We sell garden machines under several labels and have no robotic lawn mower for the small family garden. We want one, complete with its charging dock.

1. Lawn: up to 600 m², all of it mown at least twice a week without attention, with slopes up to 20 degrees.
2. Cut: 180 mm wide at 2,900 rpm. The owner sets the cutting height by hand, from 25 mm or lower to at least 50 mm, in steps of 10 mm or less.
3. Power: a 28 V class battery, 45 W mean draw and one hour's mowing per charge. Our mains charger, a separate unit, gives 29.4 V, limited to 1.5 A. The mower must recharge by itself.
4. It must keep to the customer's lawn, also under trees.
5. Mower: no more than 10 kg, so that one person can carry it, and within 620 x 420 x 250 mm (length, width, height). Dock with the mower parked: within 720 x 500 mm of ground.
6. It stays outdoors all season, in sun and rain: IPX4.
7. Safety to IEC 60335-2-107. One slap of the hand must stop it. The blades must stand still within 2 seconds of that, or of the mower being lifted. It must notice what it runs into.
8. Owners change blades and dealers change batteries, with hand tools.
9. Volume: 20,000 a year. Works cost: EUR 180 or less for mower and dock, without the charger.
10. The maker has its own machining, sheet metal, welding, coating and assembly. Its regular suppliers offer castings, forgings, extrusions, sintered parts, plastic and rubber mouldings, springs, fasteners, motors, bearings and electronics.

---

**What the lawn asks of the drive**

I allow 8.6 kg for the mower. On 20 degrees the slope pulls with 8.6 × 9.81 × sin 20° = 29 N, and grass adds about 8 N. With 190 mm wheels that is 37 / 2 × 0.095 = 1.8 N m per wheel. At 40 rpm the mower runs at 0.4 m/s and sweeps 0.4 × 0.18 = 0.072 m²/s, or 259 m² an hour before overlap. 600 m² twice a week takes 1,200 / 259 = 4.6 hours. Several charges a day give more, but whether random paths then cover it all isn't shown.

**Three wheels, one disc**

Two driven rear wheels steer by their difference in speed, and a caster carries the nose. Four driven wheels would grip better, but two more gearmotors at 0.65 kg each, with their wheels, take the mower past 10 kg and add cost.

Two full-size discs side by side would need two 180 mm circles plus about 70 mm of guard on each side, over 500 mm in all. The limit is 420. A disc ahead of the caster, with the caster kept where it is for stability, would make the mower about 780 mm long, and the limit is 620. So one disc sits between the axle and the caster, 140 mm ahead of the axle. The caster swivels at 295 mm, and when it trails it clears the blades' circle by 15 mm.

**Light blades instead of a bar**

A rigid steel bar of 180 x 40 x 2 mm stores about 15 J at 2,900 rpm and gives it to whatever it hits. Three hinged blades of about 2.6 g carry 0.6 J each and fold back under the disc. They are hardened 420 stainless, sharpened on both edges.

The disc is glass-filled nylon, 150 mm across, on an aluminium hub. A 55 W motor turns it directly: 55 / 304 rad/s = 0.18 N m. Disc, blades, their screws and rotor have about 3.4e-4 kg m² of inertia, so stopping in 2 seconds takes 3.4e-4 × 304 / 2 = 0.05 N m on average. Shorting the windings through a 3.3 ohm resistor should give that without the controller's help.

**Setting the height without tilting the disc**

The motor stands in a cup that slides 40 mm in a drum in the tub. A single-start thread of 8 mm pitch would need five turns of its ring. I use twelve starts with 96 mm lead: 150 degrees of the ring, and through 2:1 gears 300 degrees of a dial. Six pins hold the cup level.

Such a steep thread runs back under load. The cup and all it carries weigh about 8.4 N, which puts 8.4 × 96 / 2π / 2 = 64 N mm on the dial. A sprung 5 mm ball in 45 degree notches at 12.5 mm radius holds about 14 × 12.5 = 175 N mm before friction. That is 175 / 64 = 2.7 times the load, so it takes a jolt of 1.7 g to drop the blades. The spring's wire is 0.7 mm for this reason: 0.6 mm would give only 7 N, and a jolt of 0.4 g would do it. Raising the blades takes (175 + 64) / 22 = 11 N at the dial's rim, plus friction. Nine notches give 5 mm steps.

The blade guard's fins don't move with the cup, so they are made for the lowest setting. They end 17 mm above the ground, and the blades then hang at 20 mm. Under fins that ended at 38 mm, a child's fingers or toes could reach in. The first fin on each side reaches back along the tyre, so that no wide gap opens between them near the ground.

**A sealed chassis under a loose shell**

The tub and cover close on a silicone seal, squeezed from 3.3 to 2.5 mm. The shell floats over them on four ball-ended posts in rubber buffers. Leaning 10 degrees, a 28 mm post lets the shell move 5 mm. A magnet in the shell passes sensors on the front board, which tell a bump from a lift. The caster's stem also drops 6 mm when the nose is raised, and its magnet reports that. A rigid body with a switched bumper strip would feel only what meets the strip.

The lid and stop button belong to the chassis and stand in an open well of the shell. The button swings on two arms, so it can't jam when struck off centre. It opens two switches, and either one drops a latch that bars all three motors.

**Wheel drives**

Each bought gearmotor gives 20 W at 4,400 rpm through 110:1, so 40 rpm. It is rated at 3 N m, 6 N m peak, against the 1.8 N m needed. The 12 mm shaft has two flats in a hub 24 mm long. At 6 N m the edge pressure is 6,000 / (2 × 24 × 3.3² / 3) = 34 MPa, against about 100 MPa for moist glass-filled nylon; wear from reversing is to be tested.

The tyre's middle lies 40 mm outside a 6901 bearing. The gearbox's own bush ends only 13 mm inside that bearing, so 42 N of wheel load becomes 42 × 53 / 13 = 171 N on it. That is small against this bearing's static rating of about 1,460 N, but jolts multiply too, and the gearmotor's maker must confirm the bush's 129 N. A moulded flange holds gearbox, bearing and lip seal. A clamp with a rubber pad holds the tails of both gearmotors down.

**Battery, wire and dock**

An hour at 45 W needs 45 Wh. Seven 18650 cells of 2 Ah give 25.2 × 2 = 50 Wh, and seven times 4.2 V is the charger's 29.4 V.

Satellite guidance costs more and fades under trees, so a wire loop round the lawn, pulsed by the dock, marks the edge and leads the mower home. It backs in. Two plates on its tail slope meet two sprung leaves under a hood that reaches 80 mm into the mower's rear opening. A roof of the same length standing wholly behind the mower would make the pair about 723 mm long, just over the limit. Plates 34 mm wide under 14 mm leaves allow 10 mm of error to each side at full contact.

The leaves' toes turn up at 45 degrees. At 30 degrees they would clear the mower's tail edge by only about 0.3 mm before contact, and a little dirt under the wheels would make them catch and prevent charging. As they are, they clear it by about 2 mm, and have 2.5 mm left above them under the hood when the mower is parked.

**Making 20,000 a year for the money**

Pressed or cast housings would need separate bosses, seal grooves or machining. Moulding brings them for nothing, and a tool of, say, EUR 40,000 adds EUR 0.40 each over five years. Most pieces pull straight; the tub, console, lid, button, motor cup, caster fork and dock tower need slides. Most parts in the sun are ASA; the lid is polycarbonate and the dock's base polypropylene. Guards are glass-filled polypropylene; drive wheels, flanges, motor cup, disc and caster fork are glass-filled nylon. Contacts, blades and washers are stamped; posts and stem are headed. Motors, bearings, shaft seals, O-rings and most screws are bought in.

**Leads, assembly and service**

The cutter's lead has a slack loop for its 40 mm of travel. Leads to the cover have enough length to be plugged with the cover held 180 mm up.

Caster and drives go into the tub first, then the clamp and the cutter unit. The height ring is wound on and the pinion meshed mark to mark, then the main board goes in. The cover is built up with console and front board, plugged and closed. Dial, lid, guards, disc, battery and wheels follow, and the shell snaps on last. Each blade hangs on one hexagon-socket screw. The battery comes out from below behind four screws.

**Check against the brief**

1. Lawn and slope: torque met, 3 against 1.8 N m. Coverage, grip on wet grass, and the guard's drag in tall grass and on humps, to be tested: its fins touch any hump that stands more than 17 mm up between the wheels. Grip must reach 37 / (84 × cos 20°) = 0.47 even with all the weight on the drive wheels.
2. Cut: met. 180 mm at 2,900 rpm; 20 to 60 mm in 5 mm steps, against 25 to 50 in 10.
3. Power: to be tested. 50 Wh gives 67 minutes at 45 W, but diodes in the charging path end the charge at about 28.9 V, which costs some of them. If under 60 remain, cells of higher capacity are needed. Docking, to be tested: the leaf bears only about 3.5 mm inside the plate's rear end, so the mower must drive on a little after voltage appears. Before contact the leaf's toe clears the mower's tail edge by about 2 mm, so thicker dirt under the wheels can still make it catch: that edge needs a lead-in ramp.
4. Keeping to the lawn: to be tested with the loop.
5. Mass about 8.6 kg of 10, to be weighed. Mower about 550 x 370 x 219 mm, within 620 x 420 x 250: met. Parked: about 643 x 450 mm, within 720 x 500: met.
6. IPX4: to be tested. The greased foam ring round the sliding cup is the weakest seal, and the caster's stem has only greased bushes behind a moulded skirt; either may need a lip seal. Sun: not shown; UV-stabilised grades are still to be specified.
7. Safety: to be tested, including the 2 second stop. At the sides the fins end 20 - 17 = 3 mm below the blades at the lowest setting, and stand 60 to 70 mm outside the blade tips. Toward the nose the gaps between them reach 18 - 2 = 16 mm, which lets a child's finger in, so reach between the fins is to be tested. Reach under the caster guard is also to be tested: its teeth end at 31 mm, above the blades at the low settings. If a probe touches the blades, fins must stand closer or teeth reach lower. A full-speed bump uses up the shell's 5 mm: 0.69 J / 0.005 m = 138 N on average, so the stopping distance has to be worked out. If it is longer than 5 mm, the shell needs more travel or the mower less speed.
8. Service: met, with hand tools: a 2.5 mm hexagon key for the blades, a screwdriver for the battery.
9. Cost: not costed; to be priced against EUR 180 before release. Two driven wheels, straight-pull mouldings, a wire loop and standard bought parts serve it.
10. Making: foam, magnets and blade hardening still need sources; the rest suits the maker and its regular suppliers.

A jolt of more than 1.7 g may still shift the height setting before friction helps, so jolts on rough lawn are to be measured. Stronger ones would call for a stiffer detent spring or a lock. That comes of a dial that needs less than one turn.

design.py (build123d, millimetres) builds the pieces and their assembly, and ends with product, the parts list, where each made piece names the folder of its shop programs. Its other words: bodies: what moves as one, the first standing still; joins: how the copies of a body hold; joints: a tree, each at 0 in the pose drawn; after: joints that move first; holds_by: the pair that keeps a setting, or hand, or load; loose: taken away before the rest moves; stops: copies that meet at the end of a range; loops: pins that close a linkage; couples: gears, screws, belts and cables; followers: pushed along until they touch; springs: their two ends; cables: drawn only; order: each copy with the way it comes from, and how far; show: about six seconds of the product at work; bends: pressed aside as the other moves; yearly: how many are made in a year; spec: the ratings, loads, sizes and flows of such a product; drives: what moves each axis; tools: tool points with their payload; unit: two parts of one bought reducer or screw. Part 1 of 3:

FILE: design.py
"""Three-wheeled 28 V robotic lawn mower with a 180 mm cut, standing in its charging dock.

x runs forward from the rear axle, y to the left, z up from the tyres' contact.
Outlines are lists of corners (x, y, radius); a symmetric one gives its left half, from tail to nose.
"""

import math
from functools import cache

from build123d import *


# Mouldings and their screws
THICK, WALL, THIN = 3.5, 3, 2.5
SCREW, PILOT, CLEAR, BOSS = 3.9, 3.1, 4.3, 8.4  # housing screws
SMALL, SMALL_PILOT, SMALL_CLEAR, SMALL_BOSS = 2.9, 2.3, 3.2, 6.4  # board and trim screws
M4_PITCH, M4_BLANK = 0.7, 3.55  # a rolled thread ends a pitch short of its shoulder, on the blank
BOARD = 1.6
LEAD_IN = 0.6
PRESS, GLUE = 0.08, 0.15  # on the diameter: a bearing is that much larger than its seat, a glued pin or magnet that much smaller
SEAT_608, SEAT_6901 = (22 - PRESS) / 2, (24 - PRESS) / 2  # radii of the seats for 608 and 6901 bearings

# Axes
AXLE_Z = 95
WHEEL_Y, WHEEL_WIDTH = 136, 38
CUTTER_X, CUT_RADIUS, LIFT = 140, 90, 40
SWIVEL_X, TRAIL, CASTER_R = 295, 15, 35
HINGE_X, HINGE_Z = 35, 204
DOCK_FLOOR = 8

# Shell: rings of (x, y, z), each in three runs: across the tail, over the wheel, round the nose
CREASE = (
    [(-152, 0, 171), (-150.5, 48, 171), (-146, 92, 171), (-140, 123, 171), (-133, 143, 171), (-125, 156, 171), (-118, 164, 171)],
    [(-118, 164, 171), (-98, 175, 185), (-70, 181, 197), (-35, 183, 207), (0, 183, 211), (40, 183, 209), (80, 182, 202), (122, 180, 187), (163, 176, 165)],
    [(163, 176, 165), (200, 170, 163), (240, 162, 161), (280, 148, 159), (320, 126, 158), (353, 95, 157), (375, 50, 157), (382, 0, 157)])
SKIRT = (
    [(-156, 0, 60), (-155, 50, 60), (-151, 95, 60), (-146, 128, 60), (-142, 149, 60), (-138, 162, 60), (-133, 169, 60)],
    [(-133, 169, 60), (-111, 184, 60), (-74, 188, 60), (-35, 188, 60), (0, 188, 60), (40, 188, 60), (80, 187, 60), (122, 184, 60), (163, 180, 60)],
    [(163, 180, 60), (201, 174, 60), (241, 166, 60), (282, 151, 60), (322, 129, 60), (356, 97, 60), (378, 51, 60), (385, 0, 60)])
# At each point of the tail: how far the bumper stands out, the height of its edge, and of the sill that it slopes back to
BUMPER = [(10, 127, 147), (10, 127, 147), (10, 127, 147), (10, 127, 146), (10, 124, 143), (8, 114, 136), (0, 98, 126)]
BLEND = 3.5  # how far the blend of a crease reaches to each side
TRIM_EDGE = (
    [(-108, 0, 201), (-107, 34, 201), (-104.5, 65, 200.5), (-99.5, 87, 199.5), (-93, 102, 199), (-86.5, 113, 198), (-81, 120, 197)],
    [(-81, 120, 197), (-66, 128, 202), (-48, 135, 206), (-25, 140, 210), (0, 143, 212), (28, 145, 212), (56, 145, 209), (84, 145, 203), (109, 144, 197)],
    [(109, 144, 197), (155, 139, 195), (200, 132, 192), (242, 121, 190), (284, 106, 187), (318, 80, 185), (341, 44, 184), (349, 0, 184)])
TRIM_CROWN = (
    [(-76, 0, 208), (-74, 27, 208), (-67, 50, 208), (-56, 68, 208), (-44, 81, 208), (-32, 89, 208), (-22, 94, 208)],
    [(-22, 94, 208), (-8, 98, 208), (6, 102, 208), (21, 106, 207), (37, 111, 207), (54, 117, 206), (72, 123, 205), (90, 129, 203), (108, 135, 201)],
    [(108, 135, 201), (152, 125, 200), (195, 114, 198), (235, 101, 196), (271, 85, 194), (302, 63, 192), (322, 34, 191), (329, 0, 191)])
OPENING = (
    [(-47, 0, 212), (-45, 19, 212), (-37.5, 37, 212), (-26, 51, 211.5), (-13, 59.5, 211), (-1, 64, 211), (9, 66, 211)],
    [(9, 66, 211), (14, 72, 211), (22, 78, 210), (33, 83, 209), (46, 87, 209), (60, 91, 208), (75, 94, 207), (90, 95, 206), (105, 96, 206)],
    [(105, 96, 206), (146, 93, 204), (186, 86, 202), (223, 77, 200), (256, 65, 198), (282, 48, 196), (298, 25, 195), (304, 0, 195)])
WELL_DEPTH, WELL_LEAN = 22, 5
TRIM_GAP = 0.3
HEM = [(-200, 40, 0), (400, 40, 0), (400, 134, 0), (300, 127, 600), (108, 101, 16), (100, 135, 0), (-100, 135, 0), (-110, 100, 80), (-112, 64, 0), (-200, 64, 0)]
ARCH = [(-100, 135), (-72, 174), (-37, 193), (0, 199), (38, 193), (72, 172), (100, 135)]
WINDOW = [(-190, 104, 1), (-136, 103, 30), (-103, 74, 60), (-70, 36, 62)]
WINDOW_Z, WINDOW_LIP = 149, 10
TRIM_SCREWS = [(-55, 88), (60, 104), (160, 110), (268, 84)]
TRIM_BOSS = 9
POSTS = [(-72, 66, 194), (318, 38, 179)]  # ball centres
POST_LENGTH, BALL, SOCKET_D, SOCKET_H, MOUNT_D, MOUNT_H = 28, 9, 15, 12, 15, 20
SHELL_MAGNET = (316, 0, 164)

# Tub and cover
TUB = [(-112, 84, 22), (-50, 92, 60), (50, 92, 20), (105, 126, 70), (185, 124, 110), (255, 76, 90), (312, 65, 60), (341, 63, 12)]
BOTTOM_Z, FLANGE_Z, RIM_Z, FLANGE = 58, 121, 124, 6
CUTTER_BAY, CUTTER_BAY_Z = [(42, 41, 90), (99, 98, 8), (99, 170, 1), (236, 170, 1)], 73
CASTER_BAY, CASTER_BAY_Z = [(246, 48, 40), (400, 48, 1)], 86
BATTERY_BAY, BATTERY_BAY_Z = [(-96, 46, 4), (-34, 46, 4)], 116
BATTERY_X, BATTERY_Y, BATTERY_Z, BATTERY_L, BATTERY_H = -65, -6, 60, 72, 52.5
BATTERY_SOCKET, BATTERY_LEAD = (13, 41, 24), (-78, 37)  # on the pack, facing the hatch; in the bay's roof
NOSE = [(316, 64, 3), (370, 65, 14), (380, 0, 180)]
BRACKET, BRACKET_Z, BRACKET_SCREW = [(250, 74, 1), (266, 60, 1), (324, 56, 1), (299, 93.5, 7), (279, 93.5, 7)], 104, (290, 91.5)
BRACKET_BOSS = 11
EARS, EAR_OUT, EAR_D = [(-125, 48), (-58, 105), (66, 118), (150, 140), (214, 122), (355, 44)], 10.5, 12
SEAL_NIBS, SEAL_NIB_D = 32, 4.4
SEAT_Y, SEAT_ROOT_Y, SEAT_BORE, SEAT_SCREWS = 110, 89.6, 42.4, (26, 18)
HATCH, HATCH_SCREWS = [(-106, 67, 10), (-24, 67, 10)], [(-88, 58), (-42, 58)]
HATCH_GASKET, HATCH_GAP, HATCH_WALL = 3, 2, 14
HOOP_SCREWS = [(300, 56.8), (326, 56.8)]
GUARD_SCREWS = [(61, 33), (219, 33), (140, 106)]  # all outside the disc
MAIN_BOARD, MAIN_Z, MAIN_SCREWS = [(-50, 69, 3), (82, 69, 3)], 128, [(-44, 36), (76, 63)]
SWIVEL_SKIRT_Z, SWIVEL_FOOT, SWIVEL_TOP, CASTER_DROP = 79, 90, 116, 6
BUSH_BORE, BUSH_D, BUSH_L, BUSH_FLANGE = 8.1, 10, 10, (15, 1)
FLOOR_RIB_Z, FLOOR_RIBS = 89, [(45 * k, 140 if k else 68) for k in range(8)]  # direction and length
COVER_TOP = [(-130, 100, 0), (360, 100, 0), (360, 158.5, 0), (262, 158.5, 40), (205, 174, 40), (-42, 174, 30), (-70, 161, 10), (-130, 150.42, 0)]
COVER_DOME = [[(-94, 53, 38), (-38, 88, 60)], [(-81, 36, 40), (-16, 85, 60)]]  # the tail's two corners, in the two rows above the shoulder
LEAD_CLIPS = [(112, -80, 0), (176, -80, 0), (230, -69, 30)]  # x, y, direction
SHOULDER_Z, FRONT_DECK_Z, NECK_Z = 153, 158.5, 181
PLATE_X, PLATE_Y, PLATE_SLOPE, PLATE_RECESS = -89, 24, 10, 0.5
PLATE_LENGTH, PLATE_WIDTH, PLATE_CORNER, PLATE_SHEET, PLATE_LEGS = 24, 34, 2.5, 0.8, ((28, 7), (6.3, 14))
FRONT_BOARD, FRONT_Z, FRONT_SCREWS = [(268, 46, 3), (302, 46, 3), (302, 17, 2), (326, 17, 3)], 146, [(274, 39), (320, 11)]
RAIN_PIN = (290, 6)

# Console, lid and stop button
CONSOLE = [(-34, 34, 26), (14, 50, 40), (46, 74, 40), (140, 76, 300), (236, 56, 140), (281, 24, 34)]
CONSOLE_Z, POD_Z, POD = 184, 190, [(-25, 27.5, 17), (-2, 35, 20), (134, 35, 12)]
NECK_OPENING = [(-19, 18, 3), (-3, 18, 2), (-3, 30.5, 3), (90, 30.5, 6), (98, 20, 6), (128, 20, 6)]
CONSOLE_SCREWS = [(56, 52), (144, 22), (246, 22)]
CONSOLE_TAIL_SCREW = (-14.5, 22)  # from below and inside the gasket, which it keeps squeezed under the stop button
KEY_BOARD, KEY_Z, KEY_SCREWS = [(-14, 16.5, 2), (-1, 16.5, 1), (-1, 28, 2), (88, 28, 2)], 178.4, [(4, 23), (44, 23), (83, 23)]
KEYS, STOP_KEYS, KEY_D, KEY_TOP = [(56, 10), (72, 10)], [(-2, 6.5)], 10, 191
KEY_MAT, MAT_SQUEEZE, MAT_PEG = [(-13, 15.5, 3), (12, 15.5, 6), (20, 19, 6), (82, 19, 3)], 0.9, (42, 11)
LID_EDGE = [(26, 0), (32, 30), (50, 52), (82, 61), (120, 63), (160, 60), (200, 52), (235, 39), (258, 21), (266, 0)]
LID_CROWN = [(5, 212.5), (70, 214), (140, 212), (210, 206), (290, 195)]  # x, height on the centre line
LID_CAMBER, LID_FLARE = 520, 10
HINGE_PIN, HINGE_PIN_L, CHEEK, CHEEK_FLOOR = 4, 20, 4.4, 1.2
CHEEKS, JAW_Y, LID_STOP_X, LATCH = (-11.6, 0, 11.6), 17.2, 37.7, (248, 0, 188)
BUTTON = [(-27, 23, 46), (-7, 43, 15), (19, 39, 9), (7, 0, 70)]
BUTTON_Z, BUTTON_TOP, BUTTON_CEILING, BUTTON_DRAFT = 195.5, 219, 215, 6
BUTTON_HINGE, BUTTON_CHEEKS, BUTTON_SWING, BUTTON_SPRING = (48, 193), (23, 32, 41.2), 4, (-7, 21)
ARM_Y, ARM_FOOT, ARM_TOP, ARM_ROOT, HEEL_X, SPRING_PEG_Z, PLUNGER_GAP = 37.2, 188, 196.8, 209, 72, 201, 1.5

# Wheels
LUGS, LUG_ROOT, LUG_TIP, TYRE_R, RIM_R, RING_R = 24, 7.5, 3, 88, 82, 78.5
SPOKE = [(14, 0.9, 0), (50, 8.5, 6), (57, 33, 0), (50.5, 41, 0), (43, 16, 2), (13, 9.6, 0)]
LOBE, LOBE_DOME = [(22.5, 8.5, 4), (37, 24.5, 4), (60, 19, 4), (64.5, 0, 55)], 150
CAP_WINDOW = [(40, 0, 1), (53, 6, 6), (56.5, 22, 1), (66, 0, 45)]
FORK_ANGLE, CAP_PEG_R = 82, 52
HOOK_R, HOOK_BARB, HOOK_ARM = 61.5, 0.8, 1.8
SHAFT, SHAFT_FLATS, HUB_IN, HUB_OUT = 12, 10, -7, 17
THRUST_D, THRUST_SHEET, THRUST_PLAY, FLATS_GRIP = 20, 2, 0.1, 0.04
GEARBOX_D, GEARBOX_L, WHEEL_MOTOR_L, GEARBOX_SCREW_R, RATIO = 42, 44, 50, 18, 110
FLANGE_PLATE = 4
CLAMP, CLAMP_Z, CLAMP_SHEET = [(-24, 54, 2), (-35, 54, 3), (-35, 70, 4), (34, 70, 4)], 117.6, 2
CLAMP_SCREWS, CLAMP_PAD = [(-28, 62), (27, 62)], (16, 120, 2)

# Cutter and its height unit
CUP_R, CUP_FLAT, CUP_BOTTOM, CUP_COLLAR, CUP_TOP = 35, 31, 74, 122, 176
WIPER_SHEET, WIPER_GRIP = 3, 1.2
THREAD_DEPTH, THREAD_PITCH, STARTS, FLANK, THREAD_ROOT = 3.2, 8, 12, 30, 4.8
LEAD = THREAD_PITCH * STARTS
DRUM_TOP, PIN_Z, PINS, PIN_R, PIN_TIP = 123, 127, 6, 35.5, 1.6
MODULE, RING_TEETH, PINION_TEETH, TEETH_WIDTH = 1.5, 64, 32, 8
DIAL_X = CUTTER_X + MODULE * (RING_TEETH + PINION_TEETH) / 2
DIAL_SEAT_Z, DIAL_PHASE = 195, 180 / PINION_TEETH
DIAL_TURN, HEIGHT_STEP = 360 * LIFT / LEAD * RING_TEETH / PINION_TEETH, 5
CLICKS = [DIAL_TURN * step / LIFT for step in range(0, LIFT + 1, HEIGHT_STEP)]
DETENT_R, DETENT_BALL, DETENT_NOTCH, DETENT_FLOOR = 12.5, 5, 4, 183
DETENT_Z = DIAL_SEAT_Z + DETENT_NOTCH / 2 - DETENT_BALL / math.sqrt(2)  # the ball's centre, on both flanks of a notch
MOTOR_D, MOTOR_L, MOTOR_SHAFT, MOTOR_SCREW_R = 52, 60, 8, 22
HUB_D, HUB_H, HUB_SPIGOT, HUB_SCREW_R, HUB_CHAMFER = 34, 8, 14, 12, 0.4
BLADE_L, BLADE_W, BLADE_T, BLADE_EYE, BLADE_HOLE, BLADE_BEVEL = 35, 18, 0.6, 8, 6.3, 20
DISC_R, DISC_Z, PIVOT_R, PIVOT_BOSS = 75, 61.5, CUT_RADIUS - BLADE_L + BLADE_EYE - 0.5, 5.7  # the blades' corners sweep the cutting circle
SHOULDER_D, SHOULDER_L, INSERT_HOLE, INSERT_HEAD, INSERT_MOUTH = 6, 1.4, 5.6, (8, 0.8), (4.1, 1.5)
MOTOR_Z, HUB_Z = CUP_BOTTOM + WALL, DISC_Z + WALL

# Guards and caster
GUARD_R, GUARD_ROOF_R, GUARD_RIM_Z, FIN_Z, FINS, FIRST_FIN, FIN_STEP = 165, 122, 53, 17, 10, 98, 7.7  # the fins end below the blades' lowest setting
HOOP, HOOP_TEETH_Z, HOOP_SKIRT_Z = [(280, 64, 3), (357, 64, 20), (366, 0, 170)], 31, 48
HOOP_GAPS = [(300, 63, 90, 25), (335, 63, 90, 16), (356, 43, 15, 15), (362, 14.5, 4, 15)]  # x, y, facing, width
FORK_GAP, FORK_WALL, FORK_Z = 25, 4, 74
CASTER_HALF, CASTER_BEARING_Y = 23, 15

# Dock
DOCK_PLATE = [(-260, 70, 60), (-204, 166, 40), (-152, 182, 12), (-120, 214, 12), (250, 209, 12), (272, 191, 20), (356, 174, 86), (361, 0, 900)]
DOCK_WALL = [(-182, 0, 900), (-179, 110, 200), (-172, 184, 45), (-130, 218, 45), (0, 224, 1500), (268, 211, 7),
             (268, 196, 6), (190, 188, 200), (0, 209, 900), (-126, 206, 36), (-161, 178, 36), (-167, 110, 190), (-171, 0, 900)]
DOCK_WALL_Z = (70, 84)  # at the tail and at the tips
PLINTH, PLINTH_Z = [(-238, 66, 6), (-225, 95, 4), (-172, 95, 2)], 66
TRACK, PEG_HOLES = [(30, 80, 3), (350, 80, 3), (348, 167, 78), (268, 183, 20), (190, 182, 5), (30, 186, 3)], [(291, 127), (-203, 122)]
RIB_PITCH, STUD_PITCH = 10, 15
HOOD = [(-233, 62, 13), (-132, 62, 60), (-86, 38, 16)]
HOOD_TOP = [(-245, 130, 0), (-70, 130, 0), (-70, 178, 0), (-122, 194, 70), (-190, 187, 80), (-226, 175, 24), (-238, 140, 0)]
TOWER_FRONT_X, SHELF_Z, SEAM_Z, LAP = -190, 164, 168, 4
ABOVE_SEAM = [(-250, 139, 0), (-200, SEAM_Z, 0), (-60, SEAM_Z, 0), (-60, 210, 0), (-250, 210, 0)]
SHELF_RIB, SHELF_RIB_Y, DRAIN = [(-198, 68, 0), (-139, 68, 0), (-140, 170, 0), (-170, 182, 5), (-196, 182, 3)], 53, (-222, 0)
TOWER_SCREW, HOOD_SCREWS = (-215, 53), [(-160, 45), (-160, -45), (-110, 0)]
DOCK_BOARD, DOCK_BOARD_Z, DOCK_BOARD_SCREW = [(-225, 49, 2), (-197, 49, 2)], 77, (-211, 44)
SOCKET_Z, SUPPLY_Y, LAMP_Y, TERMINALS_Y = 112, -13, -37, (13, 35)
CONTACT_X, CONTACT_WIDTH, CONTACT_SHEET, CONTACT_RADIUS = -150, 14, 0.4, 3
CONTACT_RUNS, CONTACT_BENDS = (24, 27.2, 5.5), (-15, 60)


# ---------------------------------------------------------------- shapes that recur

def both(half):
    """The whole outline from its left half."""
    return [(x, -y, *rest) for x, y, *rest in half] + [c for c in reversed(half) if c[1]]


def pairs(spots):
    """Each place on the right and on the left."""
    return [(x, side * y, *rest) for x, y, *rest in spots for side in (-1, 1)]


def flipped(corners):
    return [(x, -y, r) for x, y, r in reversed(corners)]


def oblong(x, y, length, width, radius=0.5, angle=0):
    turn = [Vector(i * length / 2, j * width / 2).rotate(Axis.Z, angle) for i, j in ((-1, -1), (1, -1), (1, 1), (-1, 1))]
    return [(x + v.X, y + v.Y, radius) for v in turn]


def polar(radius, angle, x=0):
    return x + radius * math.cos(math.radians(angle)), radius * math.sin(math.radians(angle))


def slope(angle):
    return math.tan(math.radians(angle))


def outline(corners, grow=0, z=0):
    """Lines and arcs round the corners (anticlockwise), moved outward by grow."""
    points, turns = [Vector(x, y, z) for x, y, _ in corners], []
    for k, (point, (_, _, radius)) in enumerate(zip(points, corners)):
        come, go = (point - points[k - 1]).normalized(), (points[(k + 1) % len(points)] - point).normalized()
        angle = math.atan2(come.cross(go).Z, come.dot(go))
        out = Vector(come.Y + go.Y, -come.X - go.X).normalized()
        point += out * (grow / math.cos(angle / 2))
        radius = radius and max(radius + math.copysign(1, angle) * grow, 0.3)
        reach = radius * math.tan(abs(angle) / 2)
        turns.append((point - come * reach, point - out * math.copysign(radius / math.cos(angle / 2) - radius, angle), point + go * reach))
    edges = []
    for k, (start, middle, end) in enumerate(turns):
        if (end - start).length > 1e-6:
            edges.append(Edge.make_three_point_arc(start, middle, end))
        edges.append(Edge.make_line(end, turns[(k + 1) % len(turns)][0]))
    return Wire(edges)


def block(corners, root, tip, grow=0, draft=1):
    """A drafted block: its outline holds at height root and narrows toward height tip."""
    return Solid.make_loft([outline(corners, grow, root), outline(corners, grow - abs(tip - root) * slope(draft), tip)], ruled=True)


def peg(x, y, d, root, tip, draft=0.5):
    """A round boss or core pin of diameter d at height root."""
    plane, length = Plane((x, y, root), z_dir=(0, 0, math.copysign(1, tip - root))), abs(tip - root)
    return Solid.make_cone(d / 2, d / 2 - length * slope(draft), length, plane) if draft else Solid.make_cylinder(d / 2, length, plane)


def bore(x, y, d, z0, z1):
    return peg(x, y, d, z0, z1, 0)


def pilot(x, y, mouth, floor, grip=11):
    """A screw's hole in a tall boss: parallel where the thread grips, then cored on with draft."""
    step = mouth + math.copysign(grip, floor - mouth)
    return bore(x, y, PILOT, mouth, step) + peg(x, y, PILOT - 0.05, step, floor, 0.6)


def lead_in(x, y, d, mouth, way):
    """The chamfer at the mouth of a bore that runs up (way 1) or down (way -1)."""
    return peg(x, y, d + 2 * LEAD_IN, mouth, mouth + way * (LEAD_IN + 0.3), 45)


def cross_bore(x, z, d, y0, y1, draft=0):
    """A pin along y."""
    return peg(x, z, d, -y0, -y1, draft).rotate(Axis.X, 90)


def across(corners, y0, y1, grow=0):
    """A side profile (x, z, radius) drawn out along y."""
    return Solid.extrude(Face(outline(corners, grow, -y0)).rotate(Axis.X, 90), (0, y1 - y0, 0))


def turned(profile, x=0):
    """A profile (radius, z[, corner radius]) revolved about the upright at x."""
    face = Face(outline([(*p, 0)[:3] for p in profile])).rotate(Axis.X, 90)
    return Solid.revolve(face, 360, Axis.Z).translate((x, 0, 0))


def round_about(shape, count, first=0, x=0):
    return [shape.rotate(Axis((x, 0, 0), (0, 0, 1)), first + 360 * k / count) for k in range(count)]


def hexagon(flats, radius=0.4):
    return [(*polar(flats / math.sqrt(3), 60 * k), radius) for k in range(6)]


def heights(solid, x, y):
    """Where an upright at x, y meets the solid, from below."""
    return sorted(point.Z for point, _ in solid.find_intersection_points(Axis((x, y, 0), (0, 0, 1))))


def gear_teeth(teeth, z0, z1, backlash=0.3):
    """An involute spur gear of 20 degrees pressure angle, with a tooth on +x."""
    pitch, pressure = MODULE * teeth / 2, math.radians(20)
    base, root, tip = pitch * math.cos(pressure), pitch - 1.25 * MODULE, pitch + MODULE
    involute = lambda r: math.tan(a := math.acos(min(base / r, 1))) - a
    half = lambda r: math.degrees((math.pi * MODULE - backlash) / (4 * pitch) + involute(pitch) - involute(r))
    radii, edges = [root + (tip - root) * k / 4 for k in range(5)], []
    for k in range(teeth):
        at = lambda r, side, tooth=k: (*polar(r, 360 * tooth / teeth + side * half(r)), z0)
        edges += [Edge.make_spline([at(r, -1) for r in radii]), Edge.make_line(at(tip, -1), at(tip, 1)),
                  Edge.make_spline([at(r, 1) for r in radii[::-1]]), Edge.make_line(at(root, 1), at(root, -1, k + 1))]
    return Solid.extrude(Face(Wire(edges)), (0, 0, z1 - z0))


# ---------------------------------------------------------------- shell and trim

def ring(runs):
    """The four runs of a whole ring, from its left half."""
    tail, wheel, nose = ([Vector(p) for p in run] for run in runs)
    right = lambda run: [Vector(p.X, -p.Y, p.Z) for p in reversed(run)]
    return [right(tail)[:-1] + tail, wheel, nose + right(nose)[1:], right(wheel)]


def shifted(runs, out, up):
    """A ring moved outward in plan, and up."""
    loop = [p for run in runs for p in run[:-1]]
    moved = []
    for k, p in enumerate(loop):
        come, go = (Vector(v.X, v.Y).normalized() for v in (p - loop[k - 1], loop[(k + 1) % len(loop)] - p))
        normal = Vector(-come.Y - go.Y, come.X + go.X).normalized()
        moved.append(p + normal * (out / normal.dot(Vector(-come.Y, come.X))) + Vector(0, 0, up))
    starts = [sum(len(run) - 1 for run in runs[:k]) for k in range(len(runs))]
    return [[moved[(start + k) % len(moved)] for k in range(len(run))] for start, run in zip(starts, runs)]


def skin(rings, blended=()):
    """The solid whose section runs from ring to ring and back to the first; at the rings whose numbers are given, it is blended."""
    strips, spline = [], lambda run: Edge.make_spline(run, parameters=list(range(len(run))))
    toward = lambda runs, other, share: [[p + (q - p).normalized() * share for p, q in zip(a, b)] for a, b in zip(runs, other)]
    for k, runs in enumerate(rings):
        if k in blended:
            before, after = toward(runs, rings[k - 1], BLEND), toward(runs, rings[k + 1], BLEND)
            strips.append([before, [[(a + b + p * 2) / 4 for a, p, b in zip(*run)] for run in zip(before, runs, after)], after])
        else:
            strips.append([runs])
    faces = [Face.make_surface_from_curves(spline(a), spline(b)) for low, high in zip(strips, strips[1:] + strips[:1]) for a, b in zip(low[-1], high[0])]
    blends = [Shell.make_loft([Wire([spline(run) for run in runs]) for runs in strip]) for strip in strips if len(strip) > 1]
    return Solid(Shell(faces + [face for blend in blends for face in blend.faces()]))


def shell_rings():
    """The shell's outside, from the skirt up to the oval well."""
    skirt, crease, foot = ring(SKIRT), ring(CREASE), SKIRT[0][0][2]

    def level(tail):
        """tail: the step backward and the height at each of its points; the other runs go on from the last."""
        between = lambda a, b, out, z: a + (b - a) * ((z - foot) / (CREASE[0][0][2] - foot)) - Vector(out, 0)
        return [[between(a, b, *step) for a, b, step in zip(low, high, tail[:0:-1] + tail if k == 0 else [tail[-1]] * len(low))] for k, (low, high) in enumerate(zip(skirt, crease))]

    under_trim = [shifted(ring(r), 0, -THIN - TRIM_GAP) for r in (TRIM_CROWN, OPENING)]
    return [level([(out, foot) for out, _, _ in BUMPER]), level([(out, z) for out, z, _ in BUMPER]), level([(0, z) for _, _, z in BUMPER]), crease, ring(TRIM_EDGE), *under_trim]


INWARD = [(1, 0), (1, 0.25), (1, 0.25), (1, 0.85), (0.15, 1), (0, 1), (-1, 1)]  # each ring's step in plan and down, for 1 mm of wall


def inside(depth):
    return [shifted(runs, -depth * plan, -depth * down) for runs, (plan, down) in zip(shell_rings(), INWARD)]


@cache
def shell_skin():
    outer = shell_rings()
    well = shifted(outer[-1], -WELL_LEAN, THIN - WELL_DEPTH)
    return skin([*outer, well, shifted(well, WALL, 0), *inside(THICK)[::-1]], blended=(1, 2, 3))


def window_tool(grow=0):
    """The rear window: a pocket from above with a rounded sill."""
    sill = [(-105, WINDOW_Z, 16), (105, WINDOW_Z, 16), (108, 240, 0), (-108, 240, 0)]
    sill = across([(y * 0.975, z, r) for y, z, r in sill], 40, 200, grow).rotate(Axis.Z, 90)
    return (block(both(WINDOW), 230, WINDOW_Z - 8, grow + 1.5) & sill).solid()


@cache
def trim_seats():
    """The places at which the trim's bosses stand in the shell."""
    return pairs([(x, y, round(heights(shell_skin(), x, y)[-1]) - TRIM_BOSS) for x, y in TRIM_SCREWS])


@cache
def make_shell():
    with BuildPart() as lip:
        add(skin([*inside(WALL * 0.7), *inside(WINDOW_LIP)[::-1]]))
        add(window_tool(THIN), mode=Mode.INTERSECT)
    with BuildPart() as arch:
        with BuildSketch(Plane.XZ):
            with BuildLine():
                Spline(*ARCH, tangents=[(0.3, 1), (0.25, -1)], tangent_scalars=(0.9, 0.9))
                Polyline(ARCH[-1], (90, 120), (-90, 120), ARCH[0])
            make_face()
        extrude(amount=200, both=True)
        add(across(oblong(0, 170, 260, 140, 0), -120, 120), mode=Mode.SUBTRACT)

    def stub(x, y, d, z):
        """A boss that hangs from the sloping deck."""
        top, normal = max(shell_skin().find_intersection_points(Axis((x, y, 0), (0, 0, 1))), key=lambda hit: hit[0].Z)
        return peg(x, y, d, top.Z + 3, z).split(Plane(top - Vector(0, 0, THICK / 2), z_dir=normal * math.copysign(1, normal.Z)), Keep.BOTTOM)

    with BuildPart() as shell:
        add(shell_skin())
        add(across(HEM, -200, 200), mode=Mode.SUBTRACT)
        add(arch.part, mode=Mode.SUBTRACT)
        add(lip.part)
        add(window_tool(), mode=Mode.SUBTRACT)
        # Cups for the trim's bosses, sockets of the four posts, seat of the bump magnet
        x, y, z = SHELL_MAGNET
        add([stub(x, y, 15, z), *(stub(x, y, 12.6, z - THIN) for x, y, z in trim_seats()), *(stub(x, y, SOCKET_D + 5, z - SOCKET_H / 2) for x, y, z in pairs(POSTS))])
        add([bore(x, y, 10 + GLUE, z, z + 5), peg(x, y, 8.6, z + 5, heights(shell_skin(), x, y)[-1] - THICK - 0.5), *(bore(x, y, SOCKET_D, z - SOCKET_H, z + SOCKET_H / 2) for x, y, z in pairs(POSTS)),
             *(peg(x, y, 7.6, z + 14, z, 1) for x, y, z in trim_seats()), *(bore(x, y, SMALL_CLEAR, z - 5, z) for x, y, z in trim_seats())], mode=Mode.SUBTRACT)
    return shell.part


@cache
def make_trim():
    edge, crown, opening = ring(TRIM_EDGE), ring(TRIM_CROWN), ring(OPENING)
    foot = shifted(edge, 0, TRIM_GAP)
    band = skin([foot, shifted(foot, -0.02, 1.6), shifted(foot, -1.2, 2.7), crown, shifted(opening, 0.8, 0), shifted(opening, 0, -THIN), shifted(crown, 0, -THIN)])
    with BuildPart() as trim:
        add(band)
        add(window_tool(1), mode=Mode.SUBTRACT)
        add([peg(x, y, SMALL_BOSS, heights(band, x, y)[-1] - 1.3, z) for x, y, z in trim_seats()])
        add([bore(x, y, SMALL_PILOT, z, z + 8.5) for x, y, z in trim_seats()], mode=Mode.SUBTRACT)
    return trim.part


@cache
def make_socket():
    """A soft cup that snaps over a post's ball; a barb round it grips the shell's boss."""
    with BuildPart() as socket:
        r, h = SOCKET_D / 2, SOCKET_H / 2
        add(turned([(6, -h), (r + 0.1, -h), (r + 0.15, 1.8 - h), (r + 0.5, 2 - h), (r + 0.15, h - 1), (r - 0.6, h), (0, h), (0, -1.7), (4.1, -1.7)]))
        Sphere(BALL / 2, mode=Mode.SUBTRACT)
    return socket.part


POST_SHANK, POST_THREAD, POST_KEY, POST_SOCKET, BALL_TOP = 5.5, 5.5, 3, 2.5, 3.8
POST_FOOT = MOUNT_H / 2 - POST_LENGTH


@cache
def make_post():
    """Ball stud with an M4 foot and a hexagon socket; the origin is the ball's centre."""
    with BuildPart() as post:
        Sphere(BALL / 2)
        add([bore(0, 0, POST_SHANK, 0, POST_FOOT), bore(0, 0, M4_BLANK, POST_FOOT, POST_FOOT - M4_PITCH), bore(0, 0, 4, POST_FOOT - M4_PITCH, POST_FOOT - POST_THREAD)])
        add([bore(0, 0, BALL, BALL_TOP, BALL), block(hexagon(POST_KEY, 0), BALL, BALL_TOP - POST_SOCKET, draft=0)], mode=Mode.SUBTRACT)
    return post.part


# ---------------------------------------------------------------- tub and cover

@cache
def ears():
    """Each rim screw's place, and the direction from it to the wall."""
    wall, found = outline(both(TUB)), []
    for x, y in pairs(EARS):
        near = wall.closest_points(Vertex(x, y, 0))[0]
        way = (Vector(x, y) - near).normalized()
        found.append((*tuple(near + way * EAR_OUT)[:2], math.degrees(math.atan2(-way.Y, -way.X))))
    return found


def ear(x, y, angle, length, z):
    dx, dy = polar((length - EAR_D / 2) / 2, angle)
    corners = oblong(x + dx, y + dy, length + EAR_D / 2, EAR_D, 0, angle)
    return block([(cx, cy, r) for (cx, cy, _), r in zip(corners, (5.8, 0, 0, 5.8))], z, z + WALL, draft=2)


def band(corners, outer, inner, root, tip, draft=1):
    """A wall along an outline, between two offsets; it thins toward its tip."""
    return (block(corners, root, tip, outer, draft) - block(corners, root, tip, inner, -draft)).solid()


def bays(grow):
    """The hollows in the tub's underside."""
    return [block(both(bay), BOTTOM_Z - 1, z + grow, grow) for bay, z in ((CUTTER_BAY, CUTTER_BAY_Z), (CASTER_BAY, CASTER_BAY_Z), (BATTERY_BAY, BATTERY_BAY_Z))]


def flats(grow, root, tip, draft=0.5, x=0):
    """The two flats that key the motor cup below its collar."""
    return block(oblong(x, 0, 2 * CUP_FLAT, 100, 0), root, tip, grow, draft)


def keyed(radius, grow, root, tip, draft=0.5, x=0):
    """A round body with the cup's two flats."""
    return (peg(x, 0, 2 * radius, root, tip, draft) & flats(grow, root, tip, draft, x)).solid()


LEDGE_Z = CUP_COLLAR - 1.5 - LIFT
CREST_R = CUP_R + THREAD_DEPTH


@cache
def tub_blank():
    """The tub without what the two side slides form."""
    tub, floor, bush = both(TUB), CUTTER_BAY_Z + WALL, (BUSH_D - PRESS) / 2
    with BuildPart() as room:
        add(block(tub, FLANGE_Z, BOTTOM_Z + THICK, -THICK, 2))
        add(bays(THICK), mode=Mode.SUBTRACT)
        # Ribs that spread from the drum, ribs that brace the caster tower, and ribs under the gearmotors
        add([*(block(oblong(*polar(40 + length / 2, angle, CUTTER_X), length, 2.4, 0, angle), BOTTOM_Z, FLOOR_RIB_Z, draft=0.5) for angle, length in FLOOR_RIBS),
             *(block(oblong(x, 0, length, width, 0), BOTTOM_Z, SWIVEL_TOP - 3, draft=0.5) for x, length, width in ((SWIVEL_X + 4, 102, 3), (SWIVEL_X - 2, 3, 150))),
             *(block(oblong(14, y, 94, 2.4, 0), BOTTOM_Z, AXLE_Z - GEARBOX_D / 2 - 0.1, draft=0.5) for y in (-62, -30, 30, 62))], mode=Mode.SUBTRACT)
    with BuildPart() as nose:  # the front handle, open below
        add(block(both(NOSE), FLANGE_Z, CASTER_BAY_Z))
        fillet(nose.edges().group_by(Axis.Z)[0], 2.2)
        add(block(both(NOSE), FLANGE_Z, CASTER_BAY_Z - 1, -WALL - 0.9, -1), mode=Mode.SUBTRACT)
    with BuildPart() as brackets:
        for corners in (BRACKET, flipped(BRACKET)):
            add(band(corners, 0, -WALL, FLANGE_Z, BRACKET_Z))
        add([peg(x, y, BRACKET_BOSS, FLANGE_Z, BRACKET_Z) for x, y in pairs([BRACKET_SCREW])])
    with BuildPart() as part:
        add(block(tub, FLANGE_Z, BOTTOM_Z, 0, 2))
        fillet(part.edges().group_by(Axis.Z)[0], 3)
        add(bays(0), mode=Mode.SUBTRACT)
        add([nose.part, brackets.part])
        # Bosses of the rim screws, each tied to the wall
        add([peg(x, y, BOSS, FLANGE_Z, FLANGE_Z - 11) for x, y, _ in ears()])
        add([block(oblong(x + polar(7.5, a)[0], y + polar(7.5, a)[1], 10, 2.2, 0, a), FLANGE_Z, FLANGE_Z - 9, draft=0.5) for x, y, a in ears()])
        add(room.part, mode=Mode.SUBTRACT)
        with BuildPart(mode=Mode.PRIVATE) as flange:
            add([block(tub, FLANGE_Z, RIM_Z, FLANGE, 2), block(both(NOSE), FLANGE_Z, RIM_Z, 0, 25), *(block(c, FLANGE_Z, RIM_Z, 0, 2) for c in (BRACKET, flipped(BRACKET))),
                 *(ear(x, y, a, 7, FLANGE_Z) for x, y, a in ears()), *(peg(x, y, BRACKET_BOSS, FLANGE_Z, RIM_Z, 2) for x, y in pairs([BRACKET_SCREW]))])
            add(block(tub, FLANGE_Z, RIM_Z, -THICK, -2), mode=Mode.SUBTRACT)
        add([flange.part, band(tub, 2.5, 0.5, RIM_Z, RIM_Z + 2, 5)])
        # Drum of the motor cup with the ribs that centre the height ring, pinion post, caster tower
        rib = block(oblong(CUTTER_X + 41.7, 0, 5, 2.8, 0), floor, DRUM_TOP, draft=0.5)
        add([peg(CUTTER_X, 0, 2 * CREST_R + 8, floor, DRUM_TOP), peg(CUTTER_X, 0, 2 * CREST_R + 9, floor, LEDGE_Z, 2), *round_about(rib, 8, 0, CUTTER_X),
             peg(DIAL_X, 0, 16.6, floor, PIN_Z - TEETH_WIDTH), peg(SWIVEL_X, 0, BUSH_D + 7, CASTER_BAY_Z + WALL, SWIVEL_TOP)])
        # A skirt overlaps the fork's neck even when the caster has dropped, so that no grit reaches the stem
        add([peg(SWIVEL_X, 0, 21.6, CASTER_BAY_Z + 1, SWIVEL_SKIRT_Z, 1), peg(SWIVEL_X, 0, 22, CASTER_BAY_Z + WALL, SWIVEL_FOOT + WALL, 2)])
        # Screw bosses
        add([*(peg(x, y, BOSS, BOTTOM_Z + WALL, BOTTOM_Z + 14) for x, y in pairs(HATCH_SCREWS + HOOP_SCREWS)),
             *(peg(x, y, BOSS, floor, CUTTER_BAY_Z + 14) for x, y in pairs(GUARD_SCREWS)),
             *(peg(x, y, SMALL_BOSS, BATTERY_BAY_Z + WALL, MAIN_Z) for x, y in pairs(MAIN_SCREWS[:1])), *(peg(x, y, 9, floor, MAIN_Z, 1.2) for x, y in pairs(MAIN_SCREWS[1:])),
             *(peg(x, y, 9.6, BOTTOM_Z + WALL, CLAMP_Z, 0.8) for x, y in pairs(CLAMP_SCREWS))])
        add([peg(CUTTER_X, 0, 2 * CREST_R + 1.2, DRUM_TOP, LEDGE_Z), keyed(CUP_R + 0.4, 0.3, LEDGE_Z, LEDGE_Z - WALL, x=CUTTER_X), peg(CUTTER_X, 0, 2 * CREST_R + 1.6, CUTTER_BAY_Z, LEDGE_Z - WALL),
             peg(DIAL_X, 0, 11.4, PIN_Z - TEETH_WIDTH, floor), lead_in(DIAL_X, 0, 11.4, PIN_Z - TEETH_WIDTH, -1), block(oblong(*BATTERY_LEAD, 18, 13, 4), BATTERY_BAY_Z + THICK, BATTERY_BAY_Z, draft=3),
             turned([(0, SWIVEL_SKIRT_Z), (8.4, SWIVEL_SKIRT_Z), (8.2, SWIVEL_FOOT), (bush + 0.5, SWIVEL_FOOT), (bush, SWIVEL_FOOT + 0.5), (bush, SWIVEL_TOP - 0.5), (bush + 0.5, SWIVEL_TOP), (0, SWIVEL_TOP)], SWIVEL_X),
             *(bore(x, y, PILOT, RIM_Z, RIM_Z - 11.5) for x, y, _ in ears()), *(peg(x, y, CLEAR + 0.5, RIM_Z, BRACKET_Z) for x, y in pairs([BRACKET_SCREW])),
             *(bore(x, y, PILOT, BOTTOM_Z, BOTTOM_Z + 11.5) for x, y in pairs(HATCH_SCREWS + HOOP_SCREWS)), *(bore(x, y, PILOT, CUTTER_BAY_Z, CUTTER_BAY_Z + 11.5) for x, y in pairs(GUARD_SCREWS)),
             *(bore(x, y, SMALL_PILOT, MAIN_Z, MAIN_Z - 9) for x, y in pairs(MAIN_SCREWS)), *(peg(x, y, 5, CUTTER_BAY_Z, MAIN_Z - 12, 1.2) for x, y in pairs(MAIN_SCREWS[1:])),
             *(bore(x, y, PILOT, CLAMP_Z, CLAMP_Z - 12) for x, y in pairs(CLAMP_SCREWS)), *(peg(x, y, 5.4, BOTTOM_Z, CLAMP_Z - 14.5, 0.8) for x, y in pairs(CLAMP_SCREWS))], mode=Mode.SUBTRACT)
    return part.part


def seat_screws():
    return [(i * SEAT_SCREWS[0], AXLE_Z + j * SEAT_SCREWS[1]) for i in (-1, 1) for j in (-1, 1)]


@cache
def make_tub():
    # The ribbed seat of a wheel drive, drawn with its axis upright
    with BuildPart() as seat:
        add([peg(0, 0, SEAT_BORE + 8, SEAT_ROOT_Y, SEAT_Y), *(peg(x, z - AXLE_Z, BOSS, SEAT_ROOT_Y, SEAT_Y) for x, z in seat_screws())])
        add([block(oblong(0, 0, 58, 2.4, 0, side * math.degrees(math.atan2(*SEAT_SCREWS[::-1]))), SEAT_ROOT_Y, SEAT_Y - 1, draft=0.5) for side in (-1, 1)])
        add([pilot(x, z - AXLE_Z, SEAT_Y, SEAT_ROOT_Y + 0.2) for x, z in seat_screws()], mode=Mode.SUBTRACT)
    sides = [Pos(0, 0, AXLE_Z) * Rot(90 * side, 0, 0) for side in (-1, 1)]
    with BuildPart() as tub:
        add(tub_blank())
        add([side * seat.part for side in sides])
        add([side * seat_pin() for side in sides], mode=Mode.SUBTRACT)
    return tub.part


def seat_pin():
    return peg(0, 0, SEAT_BORE + 0.5, SEAT_Y + 1, SEAT_ROOT_Y - 6)


@cache
def make_rim_seal():
    """Squeezed by a quarter between the floor of the cover's groove and the tub's tongue; its nibs grip the groove's sides and keep it there."""
    middle, top, foot = outline(both(TUB), 1.5), RIM_Z + 4.8, RIM_Z + 1.5
    with BuildPart() as seal:
        add(band(both(TUB), 3.1, -0.1, top, foot))
        add([peg(*tuple(middle @ ((k + 0.5) / SEAL_NIBS))[:2], SEAL_NIB_D, top, foot, 1) for k in range(SEAL_NIBS)])
    return seal.part


def plate_place(side):
    """On the cover's rear slope."""
    x, z, _ = COVER_TOP[-2]
    return Pos(PLATE_X, side * PLATE_Y, z - PLATE_RECESS + (PLATE_X - x) * slope(PLATE_SLOPE)) * Rot(0, -PLATE_SLOPE, 0)


def strip(runs, bends, sheet, radius, y0, y1, start=(0, 0), heading=0):
    """Bent sheet: straight runs and the bends between them (degrees, up is positive); start is on its underside."""
    point, way, under, over = Vector(start), Vector(1, 0).rotate(Axis.Z, heading), [], []
    for k, run in enumerate(runs):
        normal = Vector(-way.Y, way.X)
        under.append(Edge.make_line(point, point + way * run))
        over.append(Edge.make_line(point + normal * sheet, point + normal * sheet + way * run))
        point += way * run
        if k < len(bends):
            centre = point + normal * (radius + sheet if bends[k] > 0 else -radius)
            arc = lambda p: [centre + (p - centre).rotate(Axis.Z, bends[k] * t) for t in (0, 0.5, 1)]
            under.append(Edge.make_three_point_arc(*arc(point)))
            over.append(Edge.make_three_point_arc(*arc(point + normal * sheet)))
            point, way = arc(point)[-1], way.rotate(Axis.Z, bends[k])
    ends = [Edge.make_line(under[0] @ 0, over[0] @ 0), Edge.make_line(under[-1] @ 1, over[-1] @ 1)]
    return Solid.extrude(Face(Wire(under + over + ends)).rotate(Axis.X, 90).translate((0, y0, 0)), (0, y1 - y0, 0))


PLATE_NECK = 1.2  # flat between the plate and each leg's bend
PLATE_BENDS = (90 - PLATE_SLOPE, 90 + PLATE_SLOPE)


def plate_legs():
    """The wide rear lip and the narrow front leg, a 6.3 mm tab for the lead."""
    legs = [strip((PLATE_NECK, length), (-bend,), PLATE_SHEET, PLATE_SHEET, -width / 2, width / 2, (PLATE_LENGTH / 2, 0)) for (width, length), bend in zip(PLATE_LEGS, PLATE_BENDS)]
    return [legs[0].rotate(Axis.Z, 180), legs[1]]


@cache
def make_charging_plate():
    with BuildPart() as plate:
        with BuildSketch():
            RectangleRounded(PLATE_LENGTH, PLATE_WIDTH, PLATE_CORNER)
        extrude(amount=PLATE_SHEET)
        add(plate_legs())
    return plate.part


def cover_body(wall):
    """The cover's outside, or with wall the room in it."""
    rows = [(TUB[:2], RIM_Z - bool(wall), 0.5), (TUB[:2], SHOULDER_Z - wall / 4, 1.5), (COVER_DOME[0], 165 - wall * 0.7, 5), (COVER_DOME[1], 176 - wall * 0.7, 15)]
    x, y, z = POSTS[0]
    with BuildPart() as towers:
        add([block(oblong(x, side * y, 29, 27, 10), z - POST_LENGTH + 7 - wall, SHOULDER_Z - 3, -wall, -2) for side in (-1, 1)])
        if not wall:
            fillet(towers.edges().group_by(Axis.Z)[-1], 2)
    with BuildPart() as body:
        add(Solid.make_loft([outline(both(tail + TUB[2:]), -inset - wall, height) for tail, height, inset in rows], ruled=True))
        add(across(COVER_TOP, -150, 150, -wall), mode=Mode.INTERSECT)
        add([block(both(CONSOLE), NECK_Z - wall, SHOULDER_Z - 3, -THIN - 0.4 - wall, -2), towers.part])
    return body.part


def clip_z(x):
    """The cover's ceiling over a clip of the front lead."""
    (x0, z0, _), (x1, z1, _) = COVER_TOP[4], COVER_TOP[3]
    return z0 - THICK + (z1 - z0) * max(x - x0, 0) / (x1 - x0)


def mount_floor(z):
    return z - POST_LENGTH - MOUNT_H / 2

@cache
def make_cover():
    tub, ceiling, deck = both(TUB), NECK_Z - WALL, FRONT_DECK_Z - WALL
    with BuildPart() as room:
        add(cover_body(THICK))
        add([peg(x, y, MOUNT_D + 9, mount_floor(z) - WALL, z - POST_LENGTH + 12, -1) for x, y, z in pairs(POSTS)], mode=Mode.SUBTRACT)
    with BuildPart() as cover:
        add([cover_body(0), block(tub, RIM_Z, RIM_Z + 7, FLANGE, 2), *(ear(x, y, a, 6, RIM_Z) for x, y, a in ears())])
        add([ear(x, y, -math.copysign(100, y), 18, RIM_Z) for x, y in pairs([BRACKET_SCREW])] + [peg(x, y, BOSS, RIM_Z + WALL, RIM_Z + 16) for x, y in pairs([BRACKET_SCREW])])
        add(block(oblong(PLATE_X, 0, 28, 2.4, 0), 152.5, 161.5))
        recess = block(oblong(0, 0, PLATE_LENGTH + 8, PLATE_WIDTH + 3, 4), 0, 2, draft=-30)
        add([room.part, band(tub, 3.5, -0.5, RIM_Z, RIM_Z + 4.5, 2), *(plate_place(side) * recess for side in (-1, 1))], mode=Mode.SUBTRACT)
        # The front lead is pressed into three tapered slots, which hold it clear of the gears and take its pull
        for x, y, angle in LEAD_CLIPS:
            add([block(oblong(*tuple(Vector(x, y) + Vector(0, side * 2.35).rotate(Axis.Z, angle))[:2], 8, 2.1, 0, angle), clip_z(x) + 2, clip_z(x) - 10, draft=1.5) for side in (-1, 1)])
        # Blades that keep the height ring down, stops for the cup, the dial's bush and screw bosses
        add([*round_about(block(oblong(CUTTER_X + 44.5, 0, 3, 10, 0), ceiling + 1, PIN_Z + 0.4, draft=0.5), 4, 45, CUTTER_X),
             *(block(oblong(CUTTER_X, side * (CUP_R - 1.5), 2.4, 9, 0), ceiling + 1, CUP_TOP) for side in (-1, 1)), peg(DIAL_X, 0, 18.6, ceiling + 1, NECK_Z - 6.5),
             *(peg(x, y, SMALL_BOSS, ceiling + 1, NECK_Z - 10) for x, y in pairs(CONSOLE_SCREWS)), *(peg(x, y, SMALL_BOSS, deck + 1, FRONT_Z + BOARD) for x, y in pairs(FRONT_SCREWS)),
             *(peg(x, y, 7, deck + 1, deck - 3) for x, y in pairs([RAIN_PIN]))])
        # Slots for the plates' legs, filled by the sealant that bonds the plates
        slots = []
        for side in (-1, 1):
            for leg, (width, _), inward in zip(plate_legs(), PLATE_LEGS, (0.3, -0.3)):
                tip = (plate_place(side) * leg).faces().sort_by(Axis.Z)[0].center()
                slots.append(block(oblong(tip.X + inward, tip.Y, PLATE_SHEET + 1.2, width + 0.6, 0), 148, 164, draft=0))
        add([*slots, block(both(NECK_OPENING), NECK_Z, ceiling - 1), band(both(POD), 4, -1.5, NECK_Z, NECK_Z - 1, 5),
             bore(DIAL_X, 0, 10.4, NECK_Z, NECK_Z - 7), lead_in(DIAL_X, 0, 10.4, NECK_Z - 6.5, 1), bore(DIAL_X, 0, 13.3, NECK_Z, NECK_Z - 2.6),
             *(peg(x, y, MOUNT_D + 4, mount_floor(z), z - POST_LENGTH + 12, -1) for x, y, z in pairs(POSTS)), *(bore(x, y, CLEAR, mount_floor(z), mount_floor(z) - WALL) for x, y, z in pairs(POSTS)),
             *(bore(x, y, CLEAR, RIM_Z, RIM_Z + WALL) for x, y, _ in ears()), *(bore(x, y, PILOT, RIM_Z, RIM_Z + 13.5) for x, y in pairs([BRACKET_SCREW])),
             *(bore(x, y, SMALL_PILOT, NECK_Z, NECK_Z - 8) for x, y in pairs(CONSOLE_SCREWS)), *(bore(x, y, SMALL_PILOT, FRONT_Z + BOARD, FRONT_Z + BOARD + 8.8) for x, y in pairs(FRONT_SCREWS)),
             *(bore(x, y, SMALL_CLEAR, NECK_Z, NECK_Z - THICK) for x, y in pairs([CONSOLE_TAIL_SCREW])),
             *(bore(x, y, 3 + GLUE, FRONT_DECK_Z, deck - 3) for x, y in pairs([RAIN_PIN]))], mode=Mode.SUBTRACT)
    return cover.part


def gasket(corners, outer, inner, z0, z1):
    with BuildPart() as sheet:
        with BuildSketch(Plane.XY.offset(z0)):
            add(Face(outline(corners, outer), [outline(corners, inner)]))
        extrude(amount=z1 - z0)
    return sheet.part


@cache
def make_console_gasket():
    return gasket(both(POD), 3.4, -0.9, 0, 1.5)


@cache
def make_hatch_gasket():
    return gasket(both(BATTERY_BAY), 6, 1, 0, HATCH_GASKET)


@cache
def make_hatch():
    """Closes the battery bay from below; the deep wall inside its gasket keeps it flat under the pack."""
    top = BOTTOM_Z - HATCH_GAP
    with BuildPart() as hatch:
        add(block(both(HATCH), top, top - WALL, draft=5))
        add([*(peg(x, y, 9, top, BOTTOM_Z) for x, y in pairs(HATCH_SCREWS)), band(both(BATTERY_BAY), -0.6, -2.9, top, top + HATCH_WALL),
             *(block(oblong(BATTERY_X, BATTERY_Y + y, 58, 1.8, 0), top, BATTERY_Z) for y in (-24, 0, 24)),
             *(block(oblong(BATTERY_X, BATTERY_Y + side * (BATTERY_L / 2 + 1.4), 50, 2.2, 0), top, BATTERY_Z + 6) for side in (-1, 1))])
        add([bore(x, y, CLEAR, top - WALL, BOTTOM_Z) for x, y in pairs(HATCH_SCREWS)], mode=Mode.SUBTRACT)
    return hatch.part


def pad(length, width, height):
    with BuildPart() as sheet:
        with BuildSketch():
            RectangleRounded(length, width, 4)
        extrude(amount=height)
    return sheet.part


def make_battery_pad():
    return pad(30, 30, 5)


def make_clamp_pad():
    return pad(*CLAMP_PAD)


def make_motor_clamp():
    """Holds the tails of both gearmotors down on their ribs, through a rubber pad."""
    with BuildPart() as clamp:
        with BuildSketch():
            add(Face(outline(both(CLAMP))))
            with Locations(*pairs(CLAMP_SCREWS)):
                Circle(CLEAR / 2, mode=Mode.SUBTRACT)
        extrude(amount=CLAMP_SHEET)
    return clamp.part


# ---------------------------------------------------------------- console, lid and stop button

@cache
def console_blank():
    """The console without what the two side slides form."""
    ceiling, (latch_x, _, latch_z) = POD_Z - THIN, LATCH
    with BuildPart() as console:
        add([block(both(CONSOLE), NECK_Z - 4, CONSOLE_Z, draft=2), block(both(POD), CONSOLE_Z, POD_Z, draft=5)])
        add([block(both(CONSOLE), NECK_Z - 4, NECK_Z, -THIN + 0.2, 2), block(both(POD), NECK_Z, ceiling, -THIN + 0.3, 5)], mode=Mode.SUBTRACT)
        cheek = [(HINGE_X - 4.7, POD_Z, 0), (HINGE_X + 13, POD_Z, 0), (HINGE_X + 4.5, HINGE_Z + 4.5, 4), (HINGE_X - 4.5, HINGE_Z + 4.5, 4)]
        add([*(peg(x, y, SMALL_BOSS, ceiling, KEY_Z + BOARD) for x, y in pairs(KEY_SCREWS)), peg(latch_x, 0, 9.6, CONSOLE_Z, latch_z),
             *(peg(x, y, SMALL_BOSS, ceiling, NECK_Z) for x, y in pairs([CONSOLE_TAIL_SCREW])),
             *(across(cheek, y - 3, y + 3) & block(oblong(HINGE_X, y, 30, CHEEK, 0), POD_Z, HINGE_Z + 5, draft=0.5) for y in CHEEKS)])
        # Cheeks of the stop button's hinge (the middle ones take the pins' grooves), the pegs in its springs, and the well of the dial's detent
        pivot_x, pivot_z = BUTTON_HINGE
        add([*(block(oblong(pivot_x, side * y, 10, CHEEK, 0), z, pivot_z + 4.3, draft=0.5) for y, z in zip(BUTTON_CHEEKS, (POD_Z, POD_Z, CONSOLE_Z)) for side in (-1, 1)),
             *(peg(x, y, 11.6, POD_Z, SPRING_PEG_Z, 2) for x, y in pairs([BUTTON_SPRING])), peg(DIAL_X - DETENT_R, 0, 9, CONSOLE_Z, DIAL_SEAT_Z - 1)])
        # The height scale: a long tick at every 10 mm, a short one between
        ticks = [block(oblong(*polar(24 + length / 2, angle, DIAL_X), length, 1.2, 0, angle), CONSOLE_Z, CONSOLE_Z - 0.4, draft=10)
                 for k, click in enumerate(CLICKS) for angle, length in [(DIAL_TURN / 2 - click, 3 if k % 2 else 6)]]
        add([*(bore(x, y, SMALL_PILOT, KEY_Z + BOARD, POD_Z - 1.6) for x, y in pairs(KEY_SCREWS)), *(peg(x, y, 7, ceiling, SPRING_PEG_Z - THIN, 2) for x, y in pairs([BUTTON_SPRING])),
             *(bore(x, y, SMALL_PILOT, NECK_Z, POD_Z - 1.6) for x, y in pairs([CONSOLE_TAIL_SCREW])),
             bore(latch_x, 0, 6 + GLUE, latch_z, latch_z - 3), peg(DIAL_X - DETENT_R, 0, DETENT_BALL + 0.3, DIAL_SEAT_Z - 1, DETENT_FLOOR), *ticks,
             *(bore(x, y, KEY_D + 0.6, POD_Z, ceiling) for x, y in pairs(KEYS + STOP_KEYS)), *(bore(x, y, SMALL_CLEAR, CONSOLE_Z, NECK_Z) for x, y in pairs(CONSOLE_SCREWS)),
             bore(DIAL_X, 0, 10.6, CONSOLE_Z, NECK_Z), lead_in(DIAL_X, 0, 10.6, NECK_Z, 1)], mode=Mode.SUBTRACT)
    return console.part


def hinge_bore(d, y0, y1):
    return cross_bore(HINGE_X, HINGE_Z, d, y0, y1)


LID_PIN_Y, BUTTON_PIN_Y = CHEEK_FLOOR / 2, BUTTON_CHEEKS[0] - CHEEK / 2 + CHEEK_FLOOR  # where the pins bottom


def pin_seat(x, z, floor, cheek, side):
    """A hinge pin's hole: chamfered in the outer cheek, blind in the inner one."""
    mouth, d = cheek + CHEEK / 2, HINGE_PIN - PRESS
    return (cross_bore(x, z, d, side * floor, side * mouth) + cross_bore(x, z, d + 2 * LEAD_IN, side * mouth, side * (mouth - LEAD_IN - 0.3), 45)).solid()


def pin_seats(side):
    return [pin_seat(HINGE_X, HINGE_Z, LID_PIN_Y, CHEEKS[-1], side), pin_seat(*BUTTON_HINGE, BUTTON_PIN_Y, BUTTON_CHEEKS[-1], side)]


def hinge_throat(y0, y1):
    """The lid's rear wall swings in under the hinge, and stops against the cheeks just past upright."""
    return across([(HINGE_X - 8, POD_Z, 0), (LID_STOP_X, POD_Z, 0), (LID_STOP_X, HINGE_Z - 5.6, 1.2), (HINGE_X - 8, HINGE_Z - 2.6, 0)], y0, y1)


@cache
def make_console():
    with BuildPart() as console:
        add(console_blank())
        add([*pin_seats(-1), *pin_seats(1), hinge_throat(-JAW_Y, JAW_Y)], mode=Mode.SUBTRACT)
    return console.part


def lid_body(wall):
    edge = [Vector(p) for p in both(LID_EDGE)][::-1]
    edge = [edge + edge[:1]]
    sides = [Wire([Edge.make_spline(shifted(edge, out - wall * 1.1, z)[0][:-1], periodic=True, parameters=list(range(len(edge[0]))))]) for z, out in ((CONSOLE_Z - bool(wall), LID_FLARE), (218, -3))]
    drop = 90 ** 2 / (2 * LID_CAMBER)
    arcs = [Wire([Edge.make_three_point_arc((x, -90, z - wall - drop), (x, 0, z - wall), (x, 90, z - wall - drop)),
                  *Wire.make_polygon([(x, 90, z - wall - drop), (x, 90, 170), (x, -90, 170), (x, -90, z - wall - drop)], close=False).edges()]) for x, z in LID_CROWN]
    return (Solid.make_loft(sides, ruled=True) & Solid.make_loft(arcs)).solid()


@cache
def lid_blank():
    with BuildPart() as lid:
        add(lid_body(0))
        fillet(lid.faces().sort_by(Axis.Z)[-1].edges(), 1.5)
        add(lid_body(THIN), mode=Mode.SUBTRACT)
        # Relief behind the hinge, and the finger notch at the nose
        add(across([(0, 180, 0), (52, 180, 0), (29.5, 202.24, 0), (0, 207.97, 0)], -90, 90), mode=Mode.SUBTRACT)
        add(across([(-27, 180, 0), (27, 180, 0), (21, 192, 4), (-21, 192, 4)], -290, -250).rotate(Axis.Z, 90), mode=Mode.SUBTRACT)
        # Two jaws on the hinge pin, which let go if the lid is forced past its stop; the boss of the catch magnet
        gap = [(-2.4, 200), (2.4, 200), (1.8, 202.6), (1.72, 210), (-1.72, 210), (-1.8, 202.6)]
        add([block(oblong(HINGE_X, y, 9, 6, 0), 211.5, 200.2) - across([(HINGE_X + u, z, 0) for u, z in gap], y - 4, y + 4) for y in (-JAW_Y, JAW_Y)])
        x, y, z = LATCH
        ceiling = heights(lid_body(THIN), x, y)[-1]
        add(peg(x, y, 9.2, ceiling + 1.2, z + 0.5))
        add([bore(x, y, 6 + GLUE, z + 0.5, z + 3.5), peg(x, y, 5.2, z + 3.5, ceiling - 0.5, 1)], mode=Mode.SUBTRACT)
    return lid.part


@cache
def make_lid():
    with BuildPart() as lid:
        add(lid_blank())
        add(hinge_bore(HINGE_PIN + 0.25, -60, 60), mode=Mode.SUBTRACT)
    return lid.part


def button_room():
    return block(both(BUTTON), BUTTON_Z, BUTTON_CEILING, 1 - THIN, BUTTON_DRAFT)


# The underside of the button's arms, from its hem to the heel that stands on the console
ARM_SOLE = [(18.5, BUTTON_Z, 2.5), (22, ARM_FOOT, 0), (HEEL_X - 8, ARM_FOOT, 0), (HEEL_X - 3, CONSOLE_Z, 0), (HEEL_X, CONSOLE_Z, 0)]
